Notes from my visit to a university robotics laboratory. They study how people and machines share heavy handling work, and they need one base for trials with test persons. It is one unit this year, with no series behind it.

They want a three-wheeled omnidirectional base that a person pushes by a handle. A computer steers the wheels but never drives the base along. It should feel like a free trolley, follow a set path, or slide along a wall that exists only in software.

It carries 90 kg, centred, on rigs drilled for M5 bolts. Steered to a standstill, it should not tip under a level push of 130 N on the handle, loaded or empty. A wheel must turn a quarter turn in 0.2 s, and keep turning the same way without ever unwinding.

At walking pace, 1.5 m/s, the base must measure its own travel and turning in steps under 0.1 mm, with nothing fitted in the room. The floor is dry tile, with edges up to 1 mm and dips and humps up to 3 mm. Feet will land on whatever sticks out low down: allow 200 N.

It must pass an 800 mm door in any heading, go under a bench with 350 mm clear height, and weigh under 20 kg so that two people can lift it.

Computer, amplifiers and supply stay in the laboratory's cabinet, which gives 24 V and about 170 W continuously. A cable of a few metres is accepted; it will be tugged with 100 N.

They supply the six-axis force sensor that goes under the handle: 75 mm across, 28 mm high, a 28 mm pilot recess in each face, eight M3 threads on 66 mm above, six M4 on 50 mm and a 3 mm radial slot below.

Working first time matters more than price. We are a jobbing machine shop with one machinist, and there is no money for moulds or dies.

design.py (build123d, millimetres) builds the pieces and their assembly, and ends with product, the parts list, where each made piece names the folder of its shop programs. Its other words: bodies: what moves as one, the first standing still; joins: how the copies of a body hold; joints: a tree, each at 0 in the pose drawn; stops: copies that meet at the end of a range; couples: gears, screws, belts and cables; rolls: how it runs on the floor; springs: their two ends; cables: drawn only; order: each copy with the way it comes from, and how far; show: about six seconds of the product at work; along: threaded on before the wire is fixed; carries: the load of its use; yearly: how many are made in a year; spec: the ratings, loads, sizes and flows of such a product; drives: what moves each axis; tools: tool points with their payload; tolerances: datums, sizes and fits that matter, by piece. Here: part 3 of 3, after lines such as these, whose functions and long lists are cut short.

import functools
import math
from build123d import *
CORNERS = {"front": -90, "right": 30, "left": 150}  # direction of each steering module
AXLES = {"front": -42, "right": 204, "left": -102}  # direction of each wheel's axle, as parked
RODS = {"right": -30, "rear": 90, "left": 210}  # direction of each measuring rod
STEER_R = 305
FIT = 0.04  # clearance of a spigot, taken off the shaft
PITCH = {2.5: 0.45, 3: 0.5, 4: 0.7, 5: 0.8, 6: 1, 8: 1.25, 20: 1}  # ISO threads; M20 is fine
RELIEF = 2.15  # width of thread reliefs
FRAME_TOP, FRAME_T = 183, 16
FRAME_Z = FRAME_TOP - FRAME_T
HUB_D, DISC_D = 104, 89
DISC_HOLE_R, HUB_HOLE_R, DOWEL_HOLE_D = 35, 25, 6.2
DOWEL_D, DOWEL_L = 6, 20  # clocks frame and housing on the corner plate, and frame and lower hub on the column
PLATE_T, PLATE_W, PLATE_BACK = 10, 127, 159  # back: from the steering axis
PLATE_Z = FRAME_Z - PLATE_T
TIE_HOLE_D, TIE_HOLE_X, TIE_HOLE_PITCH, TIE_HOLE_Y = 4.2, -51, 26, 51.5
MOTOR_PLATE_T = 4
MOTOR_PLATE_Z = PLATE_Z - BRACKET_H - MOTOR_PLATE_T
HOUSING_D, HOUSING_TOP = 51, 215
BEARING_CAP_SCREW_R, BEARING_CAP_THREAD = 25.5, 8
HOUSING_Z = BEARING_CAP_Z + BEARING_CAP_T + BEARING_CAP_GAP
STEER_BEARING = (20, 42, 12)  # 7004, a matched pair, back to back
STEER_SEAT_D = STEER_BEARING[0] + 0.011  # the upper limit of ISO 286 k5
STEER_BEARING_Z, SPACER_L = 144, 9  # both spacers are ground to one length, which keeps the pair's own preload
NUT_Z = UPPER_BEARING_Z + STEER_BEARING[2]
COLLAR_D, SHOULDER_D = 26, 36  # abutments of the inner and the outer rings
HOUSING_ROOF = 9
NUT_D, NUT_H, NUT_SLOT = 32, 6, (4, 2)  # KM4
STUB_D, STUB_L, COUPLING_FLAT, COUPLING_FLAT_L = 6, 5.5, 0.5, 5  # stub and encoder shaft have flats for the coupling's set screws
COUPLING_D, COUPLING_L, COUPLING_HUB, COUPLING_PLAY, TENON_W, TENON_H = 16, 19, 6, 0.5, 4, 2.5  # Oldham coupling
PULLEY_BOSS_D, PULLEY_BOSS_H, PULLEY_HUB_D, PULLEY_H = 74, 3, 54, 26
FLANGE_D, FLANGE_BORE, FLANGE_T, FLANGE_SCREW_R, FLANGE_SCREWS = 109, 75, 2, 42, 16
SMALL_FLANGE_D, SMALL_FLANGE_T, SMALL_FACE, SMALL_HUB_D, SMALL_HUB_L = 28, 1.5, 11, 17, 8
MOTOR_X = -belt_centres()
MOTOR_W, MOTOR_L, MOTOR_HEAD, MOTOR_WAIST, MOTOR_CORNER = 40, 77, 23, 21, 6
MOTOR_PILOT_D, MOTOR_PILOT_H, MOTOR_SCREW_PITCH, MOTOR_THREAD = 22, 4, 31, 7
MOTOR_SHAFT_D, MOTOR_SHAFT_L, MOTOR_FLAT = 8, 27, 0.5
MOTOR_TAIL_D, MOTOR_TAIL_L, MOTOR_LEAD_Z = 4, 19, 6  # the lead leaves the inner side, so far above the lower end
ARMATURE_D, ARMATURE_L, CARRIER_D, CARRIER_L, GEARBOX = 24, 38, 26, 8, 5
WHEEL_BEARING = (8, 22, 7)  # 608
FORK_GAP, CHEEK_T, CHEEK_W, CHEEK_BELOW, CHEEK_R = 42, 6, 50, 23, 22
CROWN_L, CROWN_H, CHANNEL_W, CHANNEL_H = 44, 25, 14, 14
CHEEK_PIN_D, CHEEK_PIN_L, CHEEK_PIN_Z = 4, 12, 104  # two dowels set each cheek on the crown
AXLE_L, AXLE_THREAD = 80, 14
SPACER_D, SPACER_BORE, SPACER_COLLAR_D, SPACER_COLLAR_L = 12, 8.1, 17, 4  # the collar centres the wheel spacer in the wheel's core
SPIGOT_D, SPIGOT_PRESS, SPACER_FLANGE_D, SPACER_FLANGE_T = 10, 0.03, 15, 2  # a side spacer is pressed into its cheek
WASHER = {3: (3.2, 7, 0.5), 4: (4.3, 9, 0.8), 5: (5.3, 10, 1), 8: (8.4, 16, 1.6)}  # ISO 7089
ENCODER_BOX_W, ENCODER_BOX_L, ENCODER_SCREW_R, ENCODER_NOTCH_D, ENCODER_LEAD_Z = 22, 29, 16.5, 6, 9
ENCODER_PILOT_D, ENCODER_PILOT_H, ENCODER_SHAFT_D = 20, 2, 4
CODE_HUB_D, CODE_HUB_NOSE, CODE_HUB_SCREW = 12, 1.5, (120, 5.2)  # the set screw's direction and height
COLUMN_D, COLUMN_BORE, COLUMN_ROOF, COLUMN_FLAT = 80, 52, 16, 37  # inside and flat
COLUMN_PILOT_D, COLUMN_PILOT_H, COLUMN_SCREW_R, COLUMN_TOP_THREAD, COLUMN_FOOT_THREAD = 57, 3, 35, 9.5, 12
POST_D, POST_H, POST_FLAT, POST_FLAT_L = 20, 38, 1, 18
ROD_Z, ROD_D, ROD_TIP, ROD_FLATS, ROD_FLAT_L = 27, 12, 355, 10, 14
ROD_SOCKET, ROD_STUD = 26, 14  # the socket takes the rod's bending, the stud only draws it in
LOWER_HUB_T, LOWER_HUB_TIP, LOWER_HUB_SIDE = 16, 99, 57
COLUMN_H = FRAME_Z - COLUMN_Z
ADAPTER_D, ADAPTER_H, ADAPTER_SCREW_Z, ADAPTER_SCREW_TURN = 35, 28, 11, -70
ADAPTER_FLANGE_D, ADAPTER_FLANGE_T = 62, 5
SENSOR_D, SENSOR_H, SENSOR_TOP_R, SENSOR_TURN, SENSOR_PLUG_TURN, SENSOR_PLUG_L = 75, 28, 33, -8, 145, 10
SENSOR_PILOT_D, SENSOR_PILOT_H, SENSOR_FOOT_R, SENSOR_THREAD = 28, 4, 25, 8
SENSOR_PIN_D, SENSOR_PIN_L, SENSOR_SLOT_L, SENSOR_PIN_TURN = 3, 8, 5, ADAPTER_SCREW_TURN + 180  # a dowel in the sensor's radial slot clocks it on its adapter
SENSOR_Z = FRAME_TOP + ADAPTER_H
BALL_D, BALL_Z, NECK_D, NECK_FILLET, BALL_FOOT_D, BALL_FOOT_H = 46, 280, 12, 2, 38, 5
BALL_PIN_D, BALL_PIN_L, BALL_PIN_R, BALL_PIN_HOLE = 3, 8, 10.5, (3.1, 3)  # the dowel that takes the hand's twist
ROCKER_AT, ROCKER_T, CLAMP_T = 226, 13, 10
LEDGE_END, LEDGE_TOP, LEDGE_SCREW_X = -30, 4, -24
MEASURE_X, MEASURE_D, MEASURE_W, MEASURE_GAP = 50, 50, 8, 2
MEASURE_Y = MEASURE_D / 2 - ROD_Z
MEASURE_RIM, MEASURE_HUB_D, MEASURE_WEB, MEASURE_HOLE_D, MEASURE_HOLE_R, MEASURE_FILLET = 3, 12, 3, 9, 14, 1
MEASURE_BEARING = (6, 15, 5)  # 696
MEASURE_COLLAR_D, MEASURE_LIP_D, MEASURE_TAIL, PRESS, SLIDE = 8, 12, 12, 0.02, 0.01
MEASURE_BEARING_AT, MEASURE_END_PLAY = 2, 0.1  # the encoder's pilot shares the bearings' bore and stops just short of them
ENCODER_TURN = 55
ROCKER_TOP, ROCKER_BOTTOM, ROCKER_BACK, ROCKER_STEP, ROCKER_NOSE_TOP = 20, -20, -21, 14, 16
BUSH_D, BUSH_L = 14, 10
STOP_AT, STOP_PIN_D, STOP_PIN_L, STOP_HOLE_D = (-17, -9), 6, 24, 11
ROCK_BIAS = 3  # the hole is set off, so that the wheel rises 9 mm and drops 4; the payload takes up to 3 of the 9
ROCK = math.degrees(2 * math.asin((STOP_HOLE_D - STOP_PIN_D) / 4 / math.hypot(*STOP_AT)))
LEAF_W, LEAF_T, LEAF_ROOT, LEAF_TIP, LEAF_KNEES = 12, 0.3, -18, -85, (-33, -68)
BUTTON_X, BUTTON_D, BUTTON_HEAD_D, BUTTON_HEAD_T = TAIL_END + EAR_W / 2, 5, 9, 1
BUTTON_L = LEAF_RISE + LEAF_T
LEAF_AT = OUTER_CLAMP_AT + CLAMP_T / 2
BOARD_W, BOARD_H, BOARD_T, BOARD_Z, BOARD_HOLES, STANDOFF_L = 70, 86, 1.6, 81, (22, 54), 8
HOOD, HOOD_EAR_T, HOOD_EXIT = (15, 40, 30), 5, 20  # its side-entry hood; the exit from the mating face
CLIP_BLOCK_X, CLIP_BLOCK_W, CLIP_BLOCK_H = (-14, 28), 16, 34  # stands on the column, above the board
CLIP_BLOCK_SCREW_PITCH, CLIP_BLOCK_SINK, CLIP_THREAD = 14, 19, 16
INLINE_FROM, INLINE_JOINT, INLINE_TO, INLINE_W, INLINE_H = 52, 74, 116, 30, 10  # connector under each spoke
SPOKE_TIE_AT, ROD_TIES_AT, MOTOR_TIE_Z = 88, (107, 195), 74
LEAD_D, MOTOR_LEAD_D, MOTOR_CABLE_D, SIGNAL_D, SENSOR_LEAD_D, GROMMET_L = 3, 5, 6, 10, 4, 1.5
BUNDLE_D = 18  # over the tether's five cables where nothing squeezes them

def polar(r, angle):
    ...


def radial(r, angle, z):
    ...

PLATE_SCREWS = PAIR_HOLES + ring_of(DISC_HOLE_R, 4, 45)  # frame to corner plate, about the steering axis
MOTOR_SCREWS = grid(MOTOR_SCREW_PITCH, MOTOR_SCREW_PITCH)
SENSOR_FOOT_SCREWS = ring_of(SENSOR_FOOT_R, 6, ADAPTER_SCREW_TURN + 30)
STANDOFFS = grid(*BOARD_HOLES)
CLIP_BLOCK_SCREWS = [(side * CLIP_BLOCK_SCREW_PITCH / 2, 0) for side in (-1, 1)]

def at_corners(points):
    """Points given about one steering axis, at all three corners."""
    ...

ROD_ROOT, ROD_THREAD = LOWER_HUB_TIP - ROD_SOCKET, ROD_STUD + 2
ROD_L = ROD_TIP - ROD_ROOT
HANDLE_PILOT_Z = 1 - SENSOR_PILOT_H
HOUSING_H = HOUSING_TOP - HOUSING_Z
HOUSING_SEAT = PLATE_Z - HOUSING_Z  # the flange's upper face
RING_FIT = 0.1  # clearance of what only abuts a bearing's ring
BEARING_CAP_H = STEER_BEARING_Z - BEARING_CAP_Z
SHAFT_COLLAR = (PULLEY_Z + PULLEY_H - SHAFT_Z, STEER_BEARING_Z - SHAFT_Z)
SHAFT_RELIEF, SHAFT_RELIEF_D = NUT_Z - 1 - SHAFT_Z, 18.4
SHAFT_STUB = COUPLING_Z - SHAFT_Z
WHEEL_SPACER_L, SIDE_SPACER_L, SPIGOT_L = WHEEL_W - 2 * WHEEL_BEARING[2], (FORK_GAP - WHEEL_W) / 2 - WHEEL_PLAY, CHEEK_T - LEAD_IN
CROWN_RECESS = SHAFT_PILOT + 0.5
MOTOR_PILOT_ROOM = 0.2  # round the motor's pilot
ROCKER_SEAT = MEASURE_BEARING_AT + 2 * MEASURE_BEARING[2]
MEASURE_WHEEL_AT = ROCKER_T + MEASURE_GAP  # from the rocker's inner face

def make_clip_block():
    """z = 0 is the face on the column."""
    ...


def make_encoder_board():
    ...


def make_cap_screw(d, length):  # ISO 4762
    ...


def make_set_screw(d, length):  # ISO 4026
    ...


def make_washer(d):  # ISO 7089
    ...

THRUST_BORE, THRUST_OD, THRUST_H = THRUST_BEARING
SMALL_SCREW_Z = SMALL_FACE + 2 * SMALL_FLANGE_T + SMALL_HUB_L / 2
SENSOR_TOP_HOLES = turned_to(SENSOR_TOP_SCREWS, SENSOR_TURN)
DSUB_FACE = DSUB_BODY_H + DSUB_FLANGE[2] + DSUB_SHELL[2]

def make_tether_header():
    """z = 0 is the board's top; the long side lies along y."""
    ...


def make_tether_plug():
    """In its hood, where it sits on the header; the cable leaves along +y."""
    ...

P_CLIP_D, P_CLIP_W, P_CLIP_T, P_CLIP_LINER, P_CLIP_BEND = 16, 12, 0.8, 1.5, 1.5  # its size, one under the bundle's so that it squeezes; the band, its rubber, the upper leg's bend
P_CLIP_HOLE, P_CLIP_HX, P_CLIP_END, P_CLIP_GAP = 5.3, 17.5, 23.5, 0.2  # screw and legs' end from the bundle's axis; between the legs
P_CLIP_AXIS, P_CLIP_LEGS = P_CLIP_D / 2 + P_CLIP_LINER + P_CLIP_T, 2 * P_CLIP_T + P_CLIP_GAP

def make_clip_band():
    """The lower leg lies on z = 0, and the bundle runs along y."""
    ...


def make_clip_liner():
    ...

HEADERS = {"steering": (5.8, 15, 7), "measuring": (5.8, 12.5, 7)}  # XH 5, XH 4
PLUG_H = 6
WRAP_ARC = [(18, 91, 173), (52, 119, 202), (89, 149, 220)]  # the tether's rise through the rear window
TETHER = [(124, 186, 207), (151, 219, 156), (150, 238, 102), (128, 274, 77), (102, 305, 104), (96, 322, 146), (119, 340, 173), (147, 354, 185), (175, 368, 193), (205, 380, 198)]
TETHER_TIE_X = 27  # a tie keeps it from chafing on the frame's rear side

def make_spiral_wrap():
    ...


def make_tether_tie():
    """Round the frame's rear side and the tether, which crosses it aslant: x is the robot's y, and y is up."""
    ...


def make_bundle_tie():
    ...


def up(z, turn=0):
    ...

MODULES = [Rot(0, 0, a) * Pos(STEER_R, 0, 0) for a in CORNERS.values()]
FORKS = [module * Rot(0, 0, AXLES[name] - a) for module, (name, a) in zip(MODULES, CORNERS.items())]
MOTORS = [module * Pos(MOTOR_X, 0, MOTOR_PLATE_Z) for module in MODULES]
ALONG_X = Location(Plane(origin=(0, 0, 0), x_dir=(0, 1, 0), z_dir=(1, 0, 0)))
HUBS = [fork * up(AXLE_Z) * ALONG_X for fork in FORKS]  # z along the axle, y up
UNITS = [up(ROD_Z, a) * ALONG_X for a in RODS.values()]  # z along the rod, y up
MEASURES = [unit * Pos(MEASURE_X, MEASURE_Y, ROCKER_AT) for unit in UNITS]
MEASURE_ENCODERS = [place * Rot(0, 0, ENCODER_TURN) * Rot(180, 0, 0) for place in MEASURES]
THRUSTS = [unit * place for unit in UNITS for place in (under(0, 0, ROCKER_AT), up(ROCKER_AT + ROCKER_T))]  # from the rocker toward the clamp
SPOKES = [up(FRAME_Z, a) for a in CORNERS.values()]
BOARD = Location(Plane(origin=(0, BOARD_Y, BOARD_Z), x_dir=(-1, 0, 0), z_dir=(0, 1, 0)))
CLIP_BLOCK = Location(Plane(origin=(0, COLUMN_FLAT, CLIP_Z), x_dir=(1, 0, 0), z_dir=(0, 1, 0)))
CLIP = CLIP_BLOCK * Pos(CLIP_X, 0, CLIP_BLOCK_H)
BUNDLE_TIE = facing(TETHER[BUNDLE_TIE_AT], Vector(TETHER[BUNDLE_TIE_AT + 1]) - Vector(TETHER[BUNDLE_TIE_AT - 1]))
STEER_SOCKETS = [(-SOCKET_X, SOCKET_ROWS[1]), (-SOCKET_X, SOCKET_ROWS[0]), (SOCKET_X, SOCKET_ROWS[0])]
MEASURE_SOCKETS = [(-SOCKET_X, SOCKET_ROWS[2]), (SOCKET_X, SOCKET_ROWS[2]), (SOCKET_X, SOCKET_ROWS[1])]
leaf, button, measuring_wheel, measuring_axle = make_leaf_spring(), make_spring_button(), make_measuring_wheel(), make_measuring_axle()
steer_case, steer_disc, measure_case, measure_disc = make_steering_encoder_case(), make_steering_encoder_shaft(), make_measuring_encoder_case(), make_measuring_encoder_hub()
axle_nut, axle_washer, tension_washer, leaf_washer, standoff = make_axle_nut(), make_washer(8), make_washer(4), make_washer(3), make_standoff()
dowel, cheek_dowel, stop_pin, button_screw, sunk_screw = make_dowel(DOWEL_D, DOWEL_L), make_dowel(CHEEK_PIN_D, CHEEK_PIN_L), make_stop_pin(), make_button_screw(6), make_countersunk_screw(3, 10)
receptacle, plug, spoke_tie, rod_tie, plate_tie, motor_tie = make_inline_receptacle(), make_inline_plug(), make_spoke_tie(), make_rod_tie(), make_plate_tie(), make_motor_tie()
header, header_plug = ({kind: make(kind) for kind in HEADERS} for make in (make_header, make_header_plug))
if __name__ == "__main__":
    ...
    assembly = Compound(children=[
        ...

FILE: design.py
        *[m * up(MEASURE_WHEEL_AT) * measuring_wheel for m in MEASURES],  # Measuring wheel
        *[e * measure_case for e in MEASURE_ENCODERS],  # Measuring encoder case
        *[e * measure_disc for e in MEASURE_ENCODERS],  # Measuring encoder hub
        *[e * radial(MEASURE_BEARING[0] / 2 + 3, *CODE_HUB_SCREW) * make_set_screw(3, 3) for e in MEASURE_ENCODERS],  # Hub set screw

        BOARD * make_encoder_board(),  # Encoder board-1
        *[BOARD * Pos(x, y, -STANDOFF_L) * standoff for x, y in STANDOFFS],  # Standoff
        *[BOARD * Pos(x, y, BOARD_T) * button_screw for x, y in STANDOFFS],  # Board screw
        BOARD * up(BOARD_T) * make_tether_header(),  # Tether header-1
        BOARD * up(BOARD_T) * make_tether_plug(),  # Tether plug-1
        *[BOARD * Pos(x, y, BOARD_T) * header["steering"] for x, y in STEER_SOCKETS],  # Steering header
        *[BOARD * Pos(x, y, BOARD_T) * header_plug["steering"] for x, y in STEER_SOCKETS],  # Steering plug
        *[BOARD * Pos(x, y, BOARD_T) * header["measuring"] for x, y in MEASURE_SOCKETS],  # Measuring header
        *[BOARD * Pos(x, y, BOARD_T) * header_plug["measuring"] for x, y in MEASURE_SOCKETS],  # Measuring plug
        *[s * receptacle for s in SPOKES],  # Corner receptacle
        *[s * plug for s in SPOKES],  # Corner plug
        *[s * Pos(SPOKE_TIE_AT, 0, 0) * ALONG_X * spoke_tie for s in SPOKES],  # Spoke tie
        *[u * up(at) * rod_tie for u in UNITS for at in ROD_TIES_AT],  # Rod tie
        *[m * Pos(TIE_HOLE_X, -TIE_HOLE_Y, PLATE_Z) * Rot(90, 0, 0) * plate_tie for m in MODULES],  # Plate tie
        MOTORS[2] * up(MOTOR_TIE_Z - MOTOR_PLATE_Z, -90) * motor_tie,  # Motor tie-1
        Location() * make_spiral_wrap(),  # Spiral wrap-1
        Pos(TETHER_TIE_X, 0, 0) * ALONG_X * make_tether_tie(),  # Tether tie-1
        BUNDLE_TIE * make_bundle_tie(),  # Bundle tie-1
        CLIP_BLOCK * make_clip_block(),  # Clip block-1
        *[CLIP_BLOCK * Pos(x, y, CLIP_BLOCK_H - CLIP_BLOCK_SINK) * make_cap_screw(5, 25) for x, y in CLIP_BLOCK_SCREWS],  # Clip block screw
        CLIP * make_clip_band(),  # Tether clip band-1
        CLIP * make_clip_liner(),  # Tether clip liner-1
        CLIP * Pos(P_CLIP_HX, 0, P_CLIP_LEGS) * make_washer(5),  # Clip washer-1
        CLIP * Pos(P_CLIP_HX, 0, P_CLIP_LEGS + WASHER[5][2]) * make_cap_screw(5, 16),  # Clip screw-1
    ])


# ---------------------------------------------------------------- the product
Z, BELOW = [0, 0, 1], [0, 0, -1]


def at(place, *point):
    return [round(v, 3) for v in (place * Pos(*point)).position]


def way(place, *direction):
    return [round(v, 6) for v in (place * Pos(*direction)).position - place.position]


def of(name, i, count=1):
    """The copies of a piece in the i-th module or unit, which has count of them."""
    return [f"{name}-{i * count + k + 1}" for k in range(count)]


def one(name, i):
    return f"{name}-{i + 1}"


def put(copies, direction=None, travel=30):
    step = {"put": [copies] if isinstance(copies, str) else copies}
    return step | {"from": direction, "travel": travel} if direction else step


def tied(copies):
    return {"put": copies, "in_place": "tied"}


def back(direction):
    return [-v for v in direction]


def thread(male, d, start, end, pitch=None):
    return {"male": male, "d": d, "pitch": pitch or PITCH[d], "from": list(start), "to": list(end)}


def made(folder, finish, material="aluminium 6061-T6", **more):
    return {"folder": folder, "material": material, "finish": finish, **more}


def bought(name, material, finish, grams, **more):
    return {"bought": name, "material": material, "finish": finish, "grams": grams, **more}


def black(standard, lock=None):
    return {"bought": standard, "finish": "blackened steel"} | ({"lock": lock} if lock else {})


GREY, BLUE, BRIGHT, STEEL = "#8f909c anodised aluminium", "#17638c anodised aluminium", "aluminium", "polished steel"
THREAD_LOCK, PATCH = "medium thread lock", "nylon patch"  # for what turns or shakes; the patch where thread lock would crack acrylic
MOTOR = "brushless servomotor with Hall sensors, 24 V 40 W, 0.13 N m at 3000 rpm, with planetary gearbox 5:1, 40 mm square"
STEER_ENCODER = "optical encoder 5 V, 3600 lines with index, 4 mm shaft with flat"
MEASURE_ENCODER = "optical kit encoder 5 V, 3600 lines, set-screw hub 6 mm, base with 15 mm pilot"
ANGULAR = "angular contact ball bearing 7004, 20 x 42 x 12, shielded, static 6.6 kN, of a pair matched back to back (DB) with light preload"
THRUST = "thrust ball bearing 51101, 12 x 26 x 9"
SKATE = "in-line skate wheel 72 x 24, 85 A, for two 608 bearings"
INLINE = "keyed and latched in-line connector, 8 poles, 9 A"
XH5, XH4 = "keyed board connector JST XH, 5 poles", "keyed board connector JST XH, 4 poles"
DSUB = "D-sub HD connector, 44 poles: board header, and cable plug in a side-entry metal hood with cable clamp and jack screws"
P_CLIP = f"rubber-lined steel P-clip {P_CLIP_D} mm, band {P_CLIP_W} wide, long legs for M5"

PIECES = {
    "Frame": made("frame", GREY),
    "Column": made("column", BRIGHT),
    "Lower hub": made("lower_hub", GREY),
    "Sensor adapter": made("sensor_adapter", BRIGHT),
    "Handle plate": made("handle_plate", BRIGHT),
    "Ball handle": made("ball_handle", STEEL, "stainless steel 303"),
    "Corner plate": made("corner_plate", BLUE),
    "Bearing housing": made("bearing_housing", BLUE),
    "Bearing cap": made("bearing_cap", BLUE),
    "Steering shaft": made("steering_shaft", "steel", "alloy steel 42CrMo4", threads=[thread(True, 20, (0, 0, SHAFT_RELIEF + RELIEF), (0, 0, SHAFT_STUB))]),
    "Inner spacer": made("inner_spacer", "ground steel", "alloy steel 42CrMo4"),
    "Outer spacer": made("outer_spacer", "ground steel", "alloy steel 42CrMo4"),
    "Steering pulley": made("steering_pulley", "#5d5558 anodised aluminium"),
    "Belt flange": made("belt_flange", "clear", "acrylic"),
    "Fork crown": made("fork_crown", BRIGHT),
    "Fork cheek": made("fork_cheek", BRIGHT),
    "Axle": made("axle", "zinc steel", "alloy steel 42CrMo4"),
    "Side spacer": made("side_spacer", "steel", "stainless steel 303"),
    "Wheel spacer": made("wheel_spacer", "steel", "stainless steel 303"),
    "Bracket side": made("bracket_side", BLUE),
    "Motor plate": made("motor_plate", BLUE),
    "Rod": made("rod", "chrome", "alloy steel 42CrMo4", threads=[thread(True, 8, (0, 0, -RELIEF), (0, 0, -ROD_STUD))], lock=THREAD_LOCK),
    "Inner clamp": made("inner_clamp", BRIGHT),
    "Outer clamp": made("outer_clamp", BRIGHT),
    "Rocker": made("rocker", BRIGHT),
    "Spring bracket": made("spring_bracket", BRIGHT),
    "Leaf spring": made("leaf_spring", "#1c1a5e blued steel", "spring steel", flexible=True),
    "Spring button": made("spring_button", "brass", "brass C360"),
    "Measuring wheel": made("measuring_wheel", STEEL, "stainless steel 420"),
    "Measuring axle": made("measuring_axle", "steel", "alloy steel 42CrMo4"),
    "Encoder board": made("encoder_board", "green", "FR4"),
    "Clip block": made("clip_block", BRIGHT),

    "Force sensor": bought("six-axis strain-gauge force and torque sensor, 75 mm", "aluminium", "black paint", 220,
                           threads=[thread(False, 3, (x, y, SENSOR_H), (x, y, SENSOR_H - SENSOR_THREAD)) for x, y in SENSOR_TOP_HOLES]
                           + [thread(False, 4, (x, y, 0), (x, y, SENSOR_THREAD + 1)) for x, y in SENSOR_FOOT_SCREWS]),
    "Motor case": bought(MOTOR, "steel", "black paint", 370, threads=[thread(False, 3, (x, y, 0), (x, y, -MOTOR_THREAD)) for x, y in MOTOR_SCREWS]),
    "Motor rotor": bought(MOTOR, "steel", "steel", 110),
    "Motor output shaft": bought(MOTOR, "steel", "steel", 45),
    "Motor pulley": bought("timing pulley HTD 5M, 15 teeth, 9 mm belt, bore 8", "aluminium 6061", BRIGHT, 16,
                           threads=[thread(False, 4, (-MOTOR_SHAFT_D / 2, 0, SMALL_SCREW_Z), (-SMALL_HUB_D / 2, 0, SMALL_SCREW_Z))]),
    "Belt": bought("polyurethane timing belt HTD 5M, 9 wide, endless, 440 long, 88 teeth", "polyurethane", "#e0600c plastic", 14, flexible=True),
    "Steering bearing outer ring": bought(ANGULAR, "bearing steel", "ground steel", 45),
    "Steering bearing inner ring": bought(ANGULAR, "bearing steel", "ground steel", 24),
    "Lock nut": bought("slotted bearing lock nut KM4, M20x1, 32 x 6", "steel", "blackened steel", 19, threads=[thread(False, 20, (0, 0, 0), (0, 0, NUT_H))], lock=THREAD_LOCK),
    **{name: bought(f"Oldham coupling hub 16 mm, bore {bore}, for an M3 set screw", "aluminium", BRIGHT, 3.3, threads=[thread(False, 3, (bore / 2, 0, COUPLING_HUB / 2), (COUPLING_D / 2, 0, COUPLING_HUB / 2))])
       for name, bore in (("Encoder coupling", STUB_D), ("Upper coupling hub", ENCODER_SHAFT_D))},
    "Coupling disc": bought("Oldham coupling disc 16 mm, free of backlash", "acetal (POM)", "black plastic", 1.4),
    "Steering encoder case": bought(STEER_ENCODER, "aluminium", "chrome", 70),
    "Steering encoder shaft": bought(STEER_ENCODER, "stainless steel", "steel", 6),
    "Measuring encoder case": bought(MEASURE_ENCODER, "aluminium", "chrome", 60),
    "Measuring encoder hub": bought(MEASURE_ENCODER, "aluminium", BRIGHT, 3,
                                    threads=[thread(False, 3, *[(*polar(d / 2, CODE_HUB_SCREW[0]), CODE_HUB_SCREW[1]) for d in (MEASURE_BEARING[0], CODE_HUB_D)])]),
    "Tyre": bought(SKATE, "polyurethane", "#1f4550 plastic", 64),
    "Wheel core": bought(SKATE, "PA6-GF30", "#2b2536 plastic", 26),
    "Wheel bearing inner ring": {"bought": "BEARING 608"},
    "Wheel bearing outer ring": {"bought": "BEARING 608"},
    "Measuring bearing inner ring": {"bought": "BEARING 696"},
    "Measuring bearing outer ring": {"bought": "BEARING 696"},
    "Thrust bearing shaft washer": bought(THRUST, "bearing steel 100Cr6", "ground steel", 8.4),
    "Thrust bearing balls": bought(THRUST, "bearing steel 100Cr6", "brass", 5.5),
    "Thrust bearing housing washer": bought(THRUST, "bearing steel 100Cr6", "ground steel", 8.1),
    "Rocker bush": bought("wrapped composite bush 12 x 14 x 10", "mild steel strip with sintered bronze and PTFE lining", "tin-plated steel", 3),
    "Standoff": bought("male-female hexagon standoff M3 x 8 + 6, 5.5 across flats, brass", "brass", "brass", 1.8,
                       threads=[thread(True, 3, (0, 0, -0.75), (0, 0, -6)), thread(False, 3, (0, 0, STANDOFF_L), (0, 0, STANDOFF_L - 6))]),
    "Tether header": bought(DSUB, "steel", "tin-plated steel", 12), "Tether plug": bought(DSUB, "zinc", "nickel", 60),
    "Tether clip band": bought(P_CLIP, "zinc steel", "zinc steel", 6.8), "Tether clip liner": bought(P_CLIP, "rubber", "black rubber", 1.7, flexible=True),
    "Steering header": bought(XH5, "PA66", "white plastic", 0.6), "Steering plug": bought(XH5, "PA66", "white plastic", 0.7),
    "Measuring header": bought(XH4, "PA66", "white plastic", 0.5), "Measuring plug": bought(XH4, "PA66", "white plastic", 0.6),
    "Corner receptacle": bought(INLINE, "PA66", "natural white nylon", 10), "Corner plug": bought(INLINE, "PA66", "natural white nylon", 8),
    "Spoke tie": bought("cable tie 2.5 x 200, nylon, 80 N", "pa66", "natural white nylon", 0.5, flexible=True),
    "Motor tie": bought("cable tie 2.5 x 200, nylon, 80 N", "pa66", "natural white nylon", 0.5, flexible=True),
    "Rod tie": bought("cable tie 2.5 x 100, nylon, 80 N", "pa66", "natural white nylon", 0.3, flexible=True),
    "Plate tie": bought("cable tie 2.5 x 100, nylon, 80 N", "pa66", "natural white nylon", 0.3, flexible=True),
    "Tether tie": bought("cable tie 4.8 x 200, nylon, 220 N", "pa66", "natural white nylon", 1.4, flexible=True),
    "Bundle tie": bought("cable tie 2.5 x 100, nylon, 80 N", "pa66", "natural white nylon", 0.3, flexible=True),
    "Spiral wrap": bought("spiral cable wrap 20 mm", "LDPE", "#cfd6de plastic", 5, flexible=True),

    "Frame screw": black("ISO4762 M5x16"), "Column screw": black("ISO4762 M5x16"), "Housing screw": black("ISO4762 M5x16"), "Lower hub screw": black("ISO4762 M5x20"),
    "Sensor screw": black("ISO4762 M4x12"), "Tension screw": black("ISO4762 M4x12"), "Bracket screw": black("ISO4762 M4x16"), "Pinch screw": black("ISO4762 M4x25"),
    "Handle plate screw": black("ISO4762 M3x10"), "Spring bracket screw": black("ISO4762 M3x12"), "Encoder screw": black("ISO4762 M2.5x8"), "Board screw": black("ISO7380 M3x6"),
    "Shaft screw": black("ISO4762 M8x25", THREAD_LOCK), "Crown screw": black("ISO4762 M5x25", THREAD_LOCK), "Cheek screw": black("ISO4762 M5x16", THREAD_LOCK),
    "Leaf screw": black("ISO4762 M3x6", THREAD_LOCK), "Button screw": black("ISO4762 M3x10", THREAD_LOCK),
    "Clip block screw": black("ISO4762 M5x25"), "Clip screw": black("ISO4762 M5x16", THREAD_LOCK), "Bearing cap screw": black("ISO10642 M3x10", THREAD_LOCK),
    "Motor screw": black("ISO10642 M3x10", THREAD_LOCK), "Handle screw": black("ISO10642 M6x16", THREAD_LOCK),
    "Adapter set screw": black("ISO4026 M6x8", THREAD_LOCK), "Pulley set screw": black("ISO4026 M5x16", THREAD_LOCK), "Motor pulley set screw": black("ISO4026 M4x5", THREAD_LOCK),
    "Coupling set screw": black("ISO4026 M3x4", THREAD_LOCK), "Hub set screw": black("ISO4026 M3x3", THREAD_LOCK),
    "Upper flange screw": black("ISO4762 M3x8", PATCH), "Lower flange screw": black("ISO7380 M3x6", PATCH),
    "Axle nut": {"bought": "ISO7040 M8"}, "Axle washer": {"bought": "ISO7089 M8"}, "Tension washer": {"bought": "ISO7089 M4"}, "Leaf washer": {"bought": "ISO7089 M3"}, "Clip washer": {"bought": "ISO7089 M5"},
    "Dowel": {"bought": f"ISO2338 {DOWEL_D}x{DOWEL_L}"}, "Column dowel": {"bought": f"ISO2338 {DOWEL_D}x{DOWEL_L}"}, "Cheek dowel": {"bought": f"ISO2338 {CHEEK_PIN_D}x{CHEEK_PIN_L}"},
    "Handle dowel": {"bought": f"ISO2338 {BALL_PIN_D}x{BALL_PIN_L}"}, "Sensor dowel": {"bought": f"ISO2338 {SENSOR_PIN_D}x{SENSOR_PIN_L}"},
    "Stop pin": bought(f"hardened dowel pin {STOP_PIN_D} m6 x {STOP_PIN_L}, steel, ISO 8734", "hardened steel, 60 HRC", "ground steel", 5.3),
}
PIECES["Lower hub"]["threads"] = [thread(False, 8, (*polar(ROD_ROOT, a), 0), (*polar(ROD_ROOT - ROD_THREAD, a), 0)) for a in RODS.values()]

bodies, joints, couples, drives, springs, stops, joins = {"frame": ["Frame-1"]}, [], [], [], [], [], []
order = [put("Frame-1"), {"group": "column", "steps": [put("Column-1"), put("Column dowel-1", Z), put("Column dowel-2", BELOW)]}, put("@column", BELOW, 50), put(of("Column screw", 0, 3), Z)]
joins += [[dowel, "Column-1", "press"] for dowel in of("Column dowel", 0, 2)]

for i, name in enumerate(CORNERS):
    module, fork, hub, motor = MODULES[i], FORKS[i], HUBS[i], MOTORS[i]
    c = functools.partial(one, i=i)
    outer, inner = of("Steering bearing outer ring", i, 2), of("Steering bearing inner ring", i, 2)
    wheel_outers, wheel_inners = of("Wheel bearing outer ring", i, 2), of("Wheel bearing inner ring", i, 2)
    flanges, cheeks, cheek_screws, cheek_dowels = of("Belt flange", i, 2), of("Fork cheek", i, 2), of("Cheek screw", i, 4), of("Cheek dowel", i, 4)
    spacers, washers, nuts, coupling_screws = (of(piece, i, 2) for piece in ("Side spacer", "Axle washer", "Axle nut", "Coupling set screw"))
    axle_way = way(hub, 0, 0, 1)
    sides = (axle_way, back(axle_way))
    bodies[f"{name} fork"] = [*map(c, ("Steering shaft", "Inner spacer", "Lock nut", "Encoder coupling", "Coupling disc", "Upper coupling hub", "Steering encoder shaft", "Steering pulley", "Pulley set screw",
                                       "Fork crown", "Shaft screw", "Axle", "Wheel spacer")),
                              *inner, *coupling_screws, *flanges, *of("Upper flange screw", i, FLANGE_SCREWS), *of("Lower flange screw", i, 4), *of("Crown screw", i, 4),
                              *cheeks, *cheek_screws, *cheek_dowels, *spacers, *washers, *nuts, *wheel_inners]
    bodies[f"{name} wheel"] = [c("Wheel core"), c("Tyre"), *wheel_outers]
    bodies[f"{name} motor pulley"] = [c("Motor output shaft"), c("Motor pulley"), c("Motor pulley set screw")]
    bodies[f"{name} rotor"] = [c("Motor rotor")]
    joints += [{"name": f"{name} steering", "type": "hinge", "on": "frame", "moves": f"{name} fork", "at": at(module, 0, 0, PLATE_Z), "axis": Z},
               {"name": f"{name} wheel", "type": "hinge", "on": f"{name} fork", "moves": f"{name} wheel", "at": at(hub, 0, 0, 0), "axis": axle_way},
               {"name": f"{name} motor pulley", "type": "hinge", "on": "frame", "moves": f"{name} motor pulley", "at": at(motor, 0, 0, 0), "axis": Z},
               {"name": f"{name} rotor", "type": "hinge", "on": "frame", "moves": f"{name} rotor", "at": at(motor, 0, 0, -MOTOR_L / 2), "axis": Z}]
    couples += [{"follows": f"{name} motor pulley", "drive": f"{name} steering", "between": [c("Motor pulley"), c("Steering pulley")], "belt": c("Belt")},
                {"follows": f"{name} rotor", "drive": f"{name} motor pulley", "ratio": GEARBOX, "between": [c("Motor rotor"), c("Motor output shaft")], "unit": True}]
    drives += [{"joint": f"{name} steering", "by": [c("Motor case"), c("Motor rotor")], "rated": 2.2, "peak": 6, "speed": 900}]
    joins += [[c("Dowel"), c("Corner plate"), "press"],
              *[[spacer, cheek, "press"] for spacer, cheek in zip(spacers, cheeks)], *[[pin, piece, "press"] for k, pin in enumerate(cheek_dowels) for piece in (cheeks[k // 2], c("Fork crown"))],
              *[[ring, c("Steering shaft"), "press"] for ring in inner], *[[ring, c("Wheel core"), "press"] for ring in wheel_outers],
              [c("Spoke tie"), "Frame-1", "tie"], [c("Spoke tie"), c("Corner receptacle"), "tie"], [c("Plate tie"), c("Corner plate"), "tie"]]
    order += [
        {"group": f"{name} spindle", "steps": [put(c("Steering shaft")), put([outer[0], inner[0]], Z, 60), put(c("Inner spacer"), Z, 50), put(c("Outer spacer"), Z, 50),
                                               put([outer[1], inner[1]], Z, 40), put(c("Lock nut"), Z),
                                               put(c("Encoder coupling"), Z), put(coupling_screws[0], axle_way, 15), put(c("Coupling disc"), Z)]},
        *[{"group": f"{name} cheek {k + 1}", "steps": [put(cheeks[k]), put(spacers[k], sides[1 - k])]} for k in (0, 1)],
        {"group": f"{name} pulley", "steps": [put(c("Steering pulley")), put(flanges[0], BELOW), put(flanges[1], Z), put(of("Upper flange screw", i, FLANGE_SCREWS), Z), put(of("Lower flange screw", i, 4), BELOW)]},
        {"group": f"{name} skate wheel", "steps": [put([c("Wheel core"), c("Tyre")]), put([wheel_outers[0], wheel_inners[0]], sides[0]), put(c("Wheel spacer"), sides[1]),
                                                   put([wheel_outers[1], wheel_inners[1]], sides[1])]},
        {"group": f"{name} motor", "steps": [put([c("Motor case"), c("Motor rotor"), c("Motor output shaft")]), put(c("Motor plate"), Z, 40), put(of("Motor screw", i, 4), Z),
                                             put(c("Motor pulley"), Z, 40), put(c("Motor pulley set screw"), way(module, -1, 0, 0), 15)]},
        {"group": f"{name} module", "steps": [
            put(c("Bearing housing")), put(f"@{name} spindle", BELOW, 70), put(c("Bearing cap"), BELOW, 45), put(of("Bearing cap screw", i, 4), BELOW),
            put(c("Corner plate"), Z, 70), put(c("Dowel"), Z), put(of("Housing screw", i, 4), BELOW),
            put(f"@{name} pulley", BELOW, 45), put(c("Fork crown"), BELOW), put(of("Crown screw", i, 4), BELOW, 40), put(c("Shaft screw"), BELOW, 45), put(c("Pulley set screw"), axle_way, 50),
            *[step for k in (0, 1) for step in (put(f"@{name} cheek {k + 1}", BELOW, 40), put(cheek_dowels[2 * k:2 * k + 2], sides[k]), put(cheek_screws[2 * k:2 * k + 2], sides[k]))],
            put(f"@{name} skate wheel", BELOW, 80), put(c("Axle"), axle_way, 90),
            *[step for k in (0, 1) for step in (put(washers[k], sides[k]), put(nuts[k], sides[k]))],
            put(of("Bracket side", i, 2), BELOW), put(of("Bracket screw", i, 4), Z), put(f"@{name} motor", BELOW, 50), put(of("Tension washer", i, 4), BELOW), put(of("Tension screw", i, 4), BELOW),
            # the motor, hanging on its slack screws, is slid in; the belt goes up over the fork and onto both pulleys; the motor is drawn out with 130 N and locked
            {"put": [c("Belt")], "in_place": "wound"}]},
        put(f"@{name} module", BELOW, 70), put(of("Frame screw", i, len(PLATE_SCREWS)), Z),
        {"group": f"{name} encoder", "steps": [put([c("Steering encoder case"), c("Steering encoder shaft")]), put(c("Upper coupling hub"), BELOW, 20), put(coupling_screws[1], axle_way, 15)]},
        put(f"@{name} encoder", Z, 45), put(of("Encoder screw", i, 3), Z),  # its hub's tenon drops into the disc, so the index keeps its angle to the axle
        put([c("Corner receptacle"), c("Corner plug")], BELOW, 20),  # each half comes on its own leads and is plugged here
        tied([c("Spoke tie"), c("Plate tie")])]
joins += [["Motor tie-1", "Motor case-3", "tie"]]
order += [tied(["Motor tie-1"])]

HEADER_COPIES = [(f"{kind} header-{k}", f"{kind} plug-{k}") for kind, count in (("Tether", 1), ("Steering", 3), ("Measuring", 3)) for k in range(1, count + 1)]
joins += [[socket, "Encoder board-1", "solder"] for socket, _ in HEADER_COPIES]
REAR = [0, 1, 0]
order += [put(of("Standoff", 0, 4), REAR, 20),
          {"group": "board", "steps": [put("Encoder board-1"), *[put(list(pair), REAR, 20) for pair in HEADER_COPIES]]},  # the plugs go in last, on their leads
          put("@board", REAR, 20), put(of("Board screw", 0, 4), REAR, 20),
          put("Clip block-1", REAR, 20), put(of("Clip block screw", 0, 2), REAR, 40),
          put(["Tether clip band-1", "Tether clip liner-1"], REAR, 20), put("Clip washer-1", REAR), put("Clip screw-1", REAR),
          put("Lower hub-1", BELOW, 20), put(of("Lower hub screw", 0, 3), BELOW)]

ROCK_RANGE = [round(ROCK_BIAS + side * ROCK, 2) for side in (-1, 1)]
for i, name in enumerate(RODS):
    unit, place = UNITS[i], MEASURES[i]
    c = functools.partial(one, i=i)
    out = way(unit, 0, 0, 1)
    outer, inner, pinch = (of(piece, i, 2) for piece in ("Measuring bearing outer ring", "Measuring bearing inner ring", "Pinch screw"))
    thrusts = list(zip(*(of(f"Thrust bearing {part}", i, 2) for part in ("shaft washer", "balls", "housing washer"))))
    encoder_screws = of("Encoder screw", len(CORNERS) + i, 3)
    bodies[f"{name} rocker"] = [*map(c, ("Rocker", "Rocker bush", "Spring bracket", "Spring button", "Button screw", "Measuring encoder case")),
                                *of("Spring bracket screw", i, 2), *outer, *encoder_screws, *[parts[2] for parts in thrusts]]
    bodies[f"{name} measuring wheel"] = [c("Measuring wheel"), c("Measuring axle"), c("Measuring encoder hub"), c("Hub set screw"), *inner]
    joints += [{"name": f"{name} rocker", "type": "hinge", "on": "frame", "moves": f"{name} rocker", "at": at(unit, 0, 0, ROCKER_AT + ROCKER_T / 2), "axis": out,
                "range": ROCK_RANGE, "lifted": True},
               {"name": f"{name} measuring wheel", "type": "hinge", "on": f"{name} rocker", "moves": f"{name} measuring wheel", "at": at(place, 0, 0, MEASURE_BEARING_AT + MEASURE_BEARING[2]), "axis": out}]
    for side, place_of_cage, parts in zip(("inner", "outer"), THRUSTS[2 * i:], thrusts):
        bodies[f"{name} {side} ball cage"] = [parts[1]]
        joints += [{"name": f"{name} {side} ball cage", "type": "hinge", "on": "frame", "moves": f"{name} {side} ball cage", "at": at(place_of_cage, 0, 0, THRUST_H / 2), "axis": out}]
    stops += [{"joint": f"{name} rocker", "at": end, "between": [c("Rocker"), c("Stop pin")]} for end in ROCK_RANGE]
    springs += [{"copy": c("Leaf spring"), "from": ["frame", at(unit, LEDGE_SCREW_X, LEDGE_TOP + LEAF_T / 2, LEAF_AT)],
                 "to": [f"{name} rocker", at(unit, BUTTON_X, LEDGE_TOP + BUTTON_L - LEAF_T / 2, LEAF_AT)]}]
    joins += [[c("Inner clamp"), c("Rod"), "clamp"], [c("Outer clamp"), c("Rod"), "clamp"], [c("Stop pin"), c("Outer clamp"), "press"], [c("Rocker bush"), c("Rocker"), "press"],
              [c("Measuring wheel"), c("Measuring axle"), "press"],
              *[[tie, c("Rod"), "tie"] for tie in of("Rod tie", i, 2)]]
    order += [
        {"group": f"{name} measuring axle", "steps": [put(c("Measuring axle")), put(c("Measuring wheel"), out, 20)]},
        {"group": f"{name} rocker", "steps": [put(c("Rocker")), put(c("Rocker bush"), out, 20), put([outer[1], inner[1]], back(out), 20), put([outer[0], inner[0]], back(out), 20),
                                              put(f"@{name} measuring axle", out, 35), put([c("Measuring encoder case"), c("Measuring encoder hub")], back(out)), put(encoder_screws, back(out)),
                                              put(c("Hub set screw"), way(MEASURE_ENCODERS[i], *polar(1, CODE_HUB_SCREW[0]), 0), 25),
                                              put(c("Spring bracket"), Z), put(of("Spring bracket screw", i, 2), Z)]},
        {"group": f"{name} outer clamp", "steps": [put(c("Outer clamp")), put(c("Stop pin"), out)]},
        put(c("Rod"), out, 60), put(c("Inner clamp"), out, 160), put(pinch[0], Z, 35), put(list(thrusts[0]), out, 150), put(f"@{name} rocker", out, 160), put(list(thrusts[1]), out, 130),
        put(f"@{name} outer clamp", out, 130), put(pinch[1], Z, 35), put(c("Leaf spring"), Z), put(c("Leaf washer"), Z), put(c("Leaf screw"), Z), put(c("Spring button"), Z), put(c("Button screw"), Z),
        tied(of("Rod tie", i, 2))]

order += [{"group": "ball", "steps": [put("Handle plate-1"), put("Handle dowel-1", Z, 15), put("Ball handle-1", Z), put("Handle screw-1", BELOW)]},
          {"group": "adapter", "steps": [put("Sensor adapter-1"), put("Sensor dowel-1", Z, 15)]},
          {"group": "handle", "steps": [put("Force sensor-1"), put("@adapter", BELOW), put(of("Sensor screw", 0, 6), BELOW), put("@ball", Z), put(of("Handle plate screw", 0, 8), Z)]},
          put("@handle", Z, 40), put("Adapter set screw-1", [*polar(1, ADAPTER_SCREW_TURN), 0], 20), {"put": ["Spiral wrap-1"], "in_place": "wound"}, tied(["Tether tie-1", "Bundle tie-1"])]
joins += [["Handle dowel-1", "Handle plate-1", "press"], ["Sensor dowel-1", "Sensor adapter-1", "press"], ["Tether tie-1", "Frame-1", "tie"], ["Tether tie-1", "Spiral wrap-1", "tie"]]


def cable(d, finish, points, start=None, end=None, first_on=("frame",)):
    """A cable through the points; start and end are its directions there, first_on the bodies of its first points."""
    p = [Vector(*q) for q in points]
    steps = [Vector()] + [(b - a) / (b - a).length ** 2 for a, b in zip(p, p[1:])] + [Vector()]
    ways = [a + b for a, b in zip(steps, steps[1:])]  # the tangent of the circle through each point and its neighbours
    ways[0], ways[-1] = Vector(*start) if start else ways[0], Vector(*end) if end else ways[-1]
    return {"d": d, "finish": finish, "through": [[first_on[k] if k < len(first_on) else "frame", [round(v, 2) for v in q], [round(v, 3) for v in w.normalized()]] for k, (q, w) in enumerate(zip(p, ways))]}


def placed(place, points):
    return [at(place, *p) for p in points]


def in_tether(side, high):
    """Points of one of the tether's cables, that far off its middle, from the clip onward."""
    line = [Vector(*p) for p in IN_CLIP + WRAP_ARC + TETHER]
    arc, points, across = Edge.make_three_point_arc(*WRAP_ARC), [], Vector(1, -1, 0)
    for k, p in enumerate(line):
        if k < len(IN_CLIP + WRAP_ARC):
            ahead = Vector(*Z) if k < len(IN_CLIP) else arc.tangent_at(p)
        else:
            ahead = (line[min(k + 1, len(line) - 1)] - line[k - 1]).normalized()
        across = (across - ahead * across.dot(ahead)).normalized()
        squeeze = P_CLIP_D / BUNDLE_D if k < len(IN_CLIP) else 1
        points.append(tuple(p + (across * side + across.cross(ahead) * high) * squeeze))
    return points


IN_CLIP = placed(CLIP, [(0, k * P_CLIP_W / 2, P_CLIP_AXIS) for k in (1, 0, -1)])
PLUG_X, PLUG_Z = INLINE_TO - STEER_R, FRAME_Z - INLINE_H / 2
STEER_LEAD = [(-ENCODER_BOX_L - GROMMET_L, 0, HOUSING_TOP + ENCODER_LEAD_Z), (-47, -4, 220), (-57, -14, 203), (-55, -29, 179), (TIE_HOLE_X, -44, 169), (TIE_HOLE_X, -TIE_HOLE_Y, 168.7), (TIE_HOLE_X, -62, 169),
              (-56, -73, 162), (-66, -70, 148), (-87, -46, 151), (-148, -45, 150)]
TAUT_RUN = [(-172, -30, 158)]
SLACK_RUN = [(-166, -32, 128), (-176, -22, 106), (-196, -19, 100), (-206, -19, 120), (-198, -20, 132), (-188, -20, 144), (-188, -19, 157)]  # the left encoder's lead hangs in a loop
BESIDE_PLUG = [(SPOKE_TIE_AT - STEER_R + k, -(INLINE_W + LEAD_D) / 2 - 0.5, FRAME_Z - LEAD_D / 2 - 0.5) for k in (14, 0, -8)]  # inside the spoke's tie
MOTOR_EXIT = (MOTOR_X - MOTOR_W / 2 - GROMMET_L, 0, MOTOR_PLATE_Z - MOTOR_L + MOTOR_LEAD_Z)
MOTOR_TIED = MOTOR_W / 2 + MOTOR_LEAD_D / 2 + 0.1
MOTOR_LEAD = [MOTOR_EXIT, (-160, -6, 31), (-169, -17, 33), (-175, -29, 46), (-173, -26, 76), (-165, -6, 112), (-166, 7, 144), (PLUG_X, 8, PLUG_Z)]
SLACK_LEAD = [MOTOR_EXIT, (-158, 7, 29), (-165, 30, 17), (-150, 58, 12), (-112, 79, 12), (-83, 55, 23), (-97, 36, 45), (-118, 24, 62), (MOTOR_X, MOTOR_TIED, MOTOR_TIE_Z), (-125, 34, 94), (-138, 45, 114),
              (-157, 41, 139), (-168, 19, 156), (PLUG_X, 8, PLUG_Z)]  # the left motor's lead hangs in a loop
LEAD_OUT = polar(ENCODER_BOX_L + GROMMET_L, ENCODER_TURN)
ON_ROD = (ROD_D + LEAD_D) / 2 + 0.5
MEASURE_LEAD = [(MEASURE_X + LEAD_OUT[0], MEASURE_Y + LEAD_OUT[1], ROCKER_AT - ENCODER_LEAD_Z), (71, 39, 218), (56, 58, 216), (26, 64, 212), (4, 47, 207), (0, 28, 205),
                (0, 19, 205), (0, 11.2, 201.5), (0, ON_ROD, ROD_TIES_AT[1]), (0, ON_ROD, 188), (0, ON_ROD + 2, 150), (0, ON_ROD, 118), (0, ON_ROD, ROD_TIES_AT[0]), (0, 10.5, 97)]
TO_MEASURE_SOCKETS = [[(68, -26, 40), (54, 15, 39), (56, 60, 43), (37, 75, 59)], [(-12, 83, 51), (-23, 74, 60)], [(-68, -26, 39), (-53, 15, 41), (-56, 59, 60), (-36, 75, 81)]]
TO_STEER_SOCKETS = [[(-18, -65, 158), (-8, -52, 142), (12, -46, 128), (41, -22, 111), (52, 18, 96), (57, 66, 87), (36, 73, 85)],
                    [(65, 17, 158), (54, 17, 140), (50, 37, 123), (53, 62, 115), (42, 71, 110)],
                    [(-47, 48, 158), (-43, 46, 140), (-51, 52, 124), (-49, 68, 112), (-37, 71, 107)]]
TO_CLIP = [[(9, -59, 133), (48, -31, 121), (68, 12, 116), (68, 59, 102), (40, 86, 90), (10, 86, 112)], [(57, 36, 136), (58, 56, 111), (36, 76, 97), (11, 79, 114)],
           [(-56, 36, 136), (-57, 62, 110), (-34, 88, 97), (-3, 91, 109)]]
SENSOR_LEAD = [(-51, 43, 213), (-44, 65, 185), (-41, 74, 151), (-42, 78, 123), (-18, 86, 104), (-4, 87, 119)]
IN_WRAP = [(1.6, -5.8), (5.8, -1.5), (-4.2, -4.3)]
SOCKET_TOP = BOARD_T + HEADERS["steering"][2] + PLUG_H
SENSOR_PLUG = (*polar(SENSOR_D / 2 + SENSOR_PLUG_L, SENSOR_PLUG_TURN), SENSOR_Z + SENSOR_H / 2 - 6)

# Supply and signals. Computer, supplies, amplifiers and stop button stand in a cabinet at the tether's far end
#   24 V, 20 A peak, fused, cut by the stop button: three current amplifiers; each feeds its motor (2.3 A, 6.5 A peak) and reads its Hall sensors
#       by an eight-core tether cable (three phases of 0.75 mm2, five sensor wires), the corner's in-line connector (9 A) and the motor lead.
#   24 V, 0.25 A, taken ahead of the stop button, by the grey tether cable: encoder board (0.5 A fuse, clamp and series diode).
#   5 V, 0.9 A, from the board's 2 A converter: its four line drivers and the six encoders.
#   Steering encoders (A, B, index): lead, board J2 to J4. Measuring encoders (A, B): lead, board J5 to J7.
#       All go on as 15 differential pairs from J1, a screw-locked D-sub, to the computer's counters.
#   Force sensor: its own shielded cable, with its supply, to its interface in the computer.
#   The clip grips all five tether cables. The tether comes off with the clip, one tie and five plugs; the robot's own leads stay.
#   There is no brake and no fan, and no wire crosses a steering axis.
cables = [cable(SIGNAL_D, "light grey rubber", [at(BOARD, 0, HOOD[1] / 2 + GROMMET_L, BOARD_T + DSUB_FACE + HOOD_EXIT), *in_tether(0, 4)], Z),
          cable(SENSOR_LEAD_D, "black rubber", [SENSOR_PLUG, *SENSOR_LEAD, *in_tether(-6.9, 1)], (*polar(1, SENSOR_PLUG_TURN), 0))]
for i, name in enumerate(CORNERS):
    inward, slack = way(MODULES[i], -1, 0, 0), name == "left"
    cables += [cable(LEAD_D, "black rubber", [*placed(MODULES[i], STEER_LEAD + (SLACK_RUN if slack else TAUT_RUN) + BESIDE_PLUG), *TO_STEER_SOCKETS[i], at(BOARD, *STEER_SOCKETS[i], SOCKET_TOP)],
                     inward, back(REAR)),
               cable(MOTOR_LEAD_D, "black rubber", placed(MODULES[i], SLACK_LEAD if slack else MOTOR_LEAD), inward, inward),
               cable(MOTOR_CABLE_D, "#3a3038 rubber", [at(SPOKES[i], (INLINE_FROM + INLINE_JOINT) / 2, 0, -INLINE_H), *TO_CLIP[i], *in_tether(*IN_WRAP[i])], BELOW)]
for i, name in enumerate(RODS):
    cables += [cable(LEAD_D, "black rubber", [*placed(UNITS[i], MEASURE_LEAD), *TO_MEASURE_SOCKETS[i], at(BOARD, *MEASURE_SOCKETS[i], SOCKET_TOP)],
                     way(UNITS[i], *LEAD_OUT, 0), back(REAR), (f"{name} rocker",) * 2)]


def steered(axles):
    """The steering angles, each the short way, that lay the axles along these directions."""
    return {f"{name} steering": (axles[name] - AXLES[name] + 90) % 180 - 90 for name in CORNERS}


def measured(travel):
    """What each measuring wheel turns on a straight run along x: it rolls across its rod and slides along it."""
    return {f"{name} measuring wheel": round(math.degrees(travel * math.sin(math.radians(a)) / (MEASURE_D / 2))) for name, a in RODS.items()}


def band(d, z, size, **more):
    """The tolerance of a round face about the piece's z axis."""
    return {"at": [-d / 2, 0, z], "size": size, **more}


def level(point, place):
    return {"at": list(point), "place": place}


def held(seat, *features):
    """The datums are the face at seat and the first feature, if that is round."""
    return {"general": "ISO 2768-mK", "datums": [list(seat)] + [f["at"] for f in features[:1] if "size" in f], "features": list(features)}


SPACER_BAND = 0.01  # on their common length; both spacers of a spindle are ground side by side in one pass, and stay a pair
TOLERANCES = {
    "Frame": held((0, HUB_D / 2 - 2, 0), band(POST_D, FRAME_T / 2, "H9"), *[{"at": [x, y, FRAME_T / 2], "size": "H9"} for x, y in at_corners([(0, 0)])]),
    "Column": held((2 - COLUMN_D / 2, 0, COLUMN_H), band(POST_D - FIT, COLUMN_H + FRAME_T / 2, "h7"), band(COLUMN_PILOT_D - FIT, -COLUMN_PILOT_H / 2, "h7")),
    "Lower hub": held((0, LOWER_HUB_SIDE, LOWER_HUB_T / 2), band(COLUMN_PILOT_D, 0, "H7"), *[{"at": [*polar(ROD_ROOT + ROD_SOCKET / 2, a), ROD_D / 2], "size": "H7"} for a in RODS.values()]),
    "Rod": held((1 - ROD_D / 2, 0, 0), band(ROD_D - FIT, ROD_L / 2, "h7")),
    "Sensor adapter": held((1 - ADAPTER_FLANGE_D / 2, 0, ADAPTER_H), band(POST_D, ADAPTER_H / 2, "H7"), band(SENSOR_PILOT_D - FIT, ADAPTER_H + 1, "h7")),
    "Handle plate": held((-SENSOR_FOOT_R, 0, 0), band(SENSOR_PILOT_D - FIT, HANDLE_PILOT_Z / 2, "h7")),
    "Corner plate": held((DISC_HOLE_R, 0, 0), band(HOUSING_D, PLATE_T / 2, "H7")),
    "Bearing housing": held((DISC_HOLE_R, 0, HOUSING_SEAT), band(STEER_BEARING[1], HOUSING_SEAT, "H7", ra=0.8), band(HOUSING_D - FIT, HOUSING_SEAT + PLATE_T, "h7"),
                            band(ENCODER_PILOT_D, HOUSING_H - HOUSING_ROOF / 2, "H7"), level((SHOULDER_D / 2 + 1, 0, NUT_Z - HOUSING_Z), 0.1), level((BEARING_CAP_SCREW_R, 0, 0), 0.1)),
    "Bearing cap": held((SHOULDER_D / 2 + 1, 0, BEARING_CAP_H), band(STEER_BEARING[1] - RING_FIT, BEARING_CAP_H - 1, "h9")),
    "Steering shaft": held((COLLAR_D / 2 - 1, 0, SHAFT_COLLAR[1]), band(STEER_SEAT_D, SHAFT_COLLAR[1] + SPACER_L, "h5", ra=0.4),
                           band(STEER_BEARING[0] - FIT / 2, SHAFT_COLLAR[0] / 2, "h7"), band(STUB_D - FIT / 2, SHAFT_STUB + STUB_L / 2, "h8")),
    "Inner spacer": held((COLLAR_D / 2 - 1, 0, 0), band(STEER_BEARING[0] + RING_FIT, SPACER_L / 2, "H9"), level((COLLAR_D / 2 - 1, 0, SPACER_L), SPACER_BAND)),
    "Outer spacer": held((SHOULDER_D / 2 + 1, 0, 0), band(STEER_BEARING[1] - RING_FIT, SPACER_L / 2, "h9"), level((SHOULDER_D / 2 + 1, 0, SPACER_L), SPACER_BAND)),
    "Steering pulley": held((COLLAR_D / 2 - 1, 0, PULLEY_H), band(STEER_BEARING[0], PULLEY_H / 2, "H7")),
    "Fork crown": held((FORK_GAP / 2, 0, -CROWN_H / 2), level((-FORK_GAP / 2, 0, -CROWN_H / 2), 0.03), band(STEER_BEARING[0], -CROWN_RECESS / 2, "H8")),
    "Fork cheek": held((0, CHEEK_W, 0), band(SPIGOT_D, CHEEK_T / 2, "H7")),
    "Side spacer": held((SPACER_FLANGE_D / 2 - 1, 0, SIDE_SPACER_L), band(SPIGOT_D + SPIGOT_PRESS, SIDE_SPACER_L + SPIGOT_L / 2, "h7"), band(WHEEL_BEARING[0], SIDE_SPACER_L, "H7"),
                        level((SPACER_D / 2 - 1, 0, 0), 0.03)),
    "Wheel spacer": held((SPACER_D / 2 - 1, 0, 0), band(SPACER_BORE, WHEEL_SPACER_L / 2, "H10"), level((SPACER_D / 2 - 1, 0, WHEEL_SPACER_L), 0.03)),
    "Axle": held((0, 0, AXLE_L / 2), band(WHEEL_BEARING[0] - FIT, 0, "h7")),
    "Motor plate": held((MOTOR_PILOT_D, 0, 0), band(MOTOR_PILOT_D + MOTOR_PILOT_ROOM, MOTOR_PLATE_T / 2, "H10")),
    "Inner clamp": held((0, ROD_D, CLAMP_T), band(ROD_D, CLAMP_T / 2, "H7")),
    "Outer clamp": held((0, ROD_D, 0), band(ROD_D, CLAMP_T / 2, "H7")),
    "Rocker": held((ROCKER_STEP, 0, 0), band(BUSH_D, ROCKER_T / 2, "H7"), {"at": [MEASURE_X, MEASURE_Y, ROCKER_SEAT / 2], "size": "H7", "position": 0.05}),
    "Measuring axle": held((MEASURE_COLLAR_D / 2 - 0.5, 0, ROCKER_SEAT), band(MEASURE_BEARING[0] - SLIDE, ROCKER_SEAT / 2, "h5"), band(MEASURE_BEARING[0] + PRESS, MEASURE_WHEEL_AT + MEASURE_W / 2, "h5")),
    "Measuring wheel": held((MEASURE_HUB_D / 2 - 1, 0, 0), band(MEASURE_BEARING[0], MEASURE_W / 2, "H6"), band(MEASURE_D, MEASURE_W / 2, "js6")),
    "together": [["Frame", "Column"], ["Column", "Lower hub"], ["Fork crown", "Fork cheek"]],
}

PUSH = 300
product = {
    "name": "Three-wheeled cobot, a steered omnidirectional mobile base",
    "yearly": 1,  # a laboratory prototype
    "pieces": PIECES, "bodies": bodies, "joins": joins, "joints": joints, "couples": couples, "drives": drives,
    "stops": stops, "springs": springs, "cables": cables, "order": order,
    "tools": [{"on": "Frame-1", "at": [0, 0, FRAME_TOP], "payload_kg": 90}],
    "carries": [{"on": ["Frame-1"], "newtons": 900}],
    "rolls": {"along": [1, 0, 0], "wheels": [[f"{name} wheel", one("Tyre", i)] for i, name in enumerate(CORNERS)]},
    "show": [{"move": steered(dict.fromkeys(CORNERS, 90)), "seconds": 1},
             {"move": {"roll": PUSH, **measured(PUSH)}, "seconds": 2},
             {"move": {joint: angle + 180 for joint, angle in steered(CORNERS).items()}, "seconds": 1.5},
             {"move": steered({name: a + 90 for name, a in CORNERS.items()}), "seconds": 1.5}],
    "tolerances": TOLERANCES,
    "spec": {"grams": 17000,
             "volts": 24, "watts": 170,
             "loads": [{"on": "Ball handle-1", "newtons": 130, "way": [1, 0, 0], "at": [0, 0, BALL_Z]},
                       {"on": "Rod-1", "newtons": 200, "way": BELOW, "at": at(UNITS[0], 0, 0, ROD_TIP)}]},  # a push on the ball; a foot that catches a rod
    # Braked and without payload, the base starts to tip at 90 N on the ball; the full 130 N needs 8 kg or more on the frame.
}
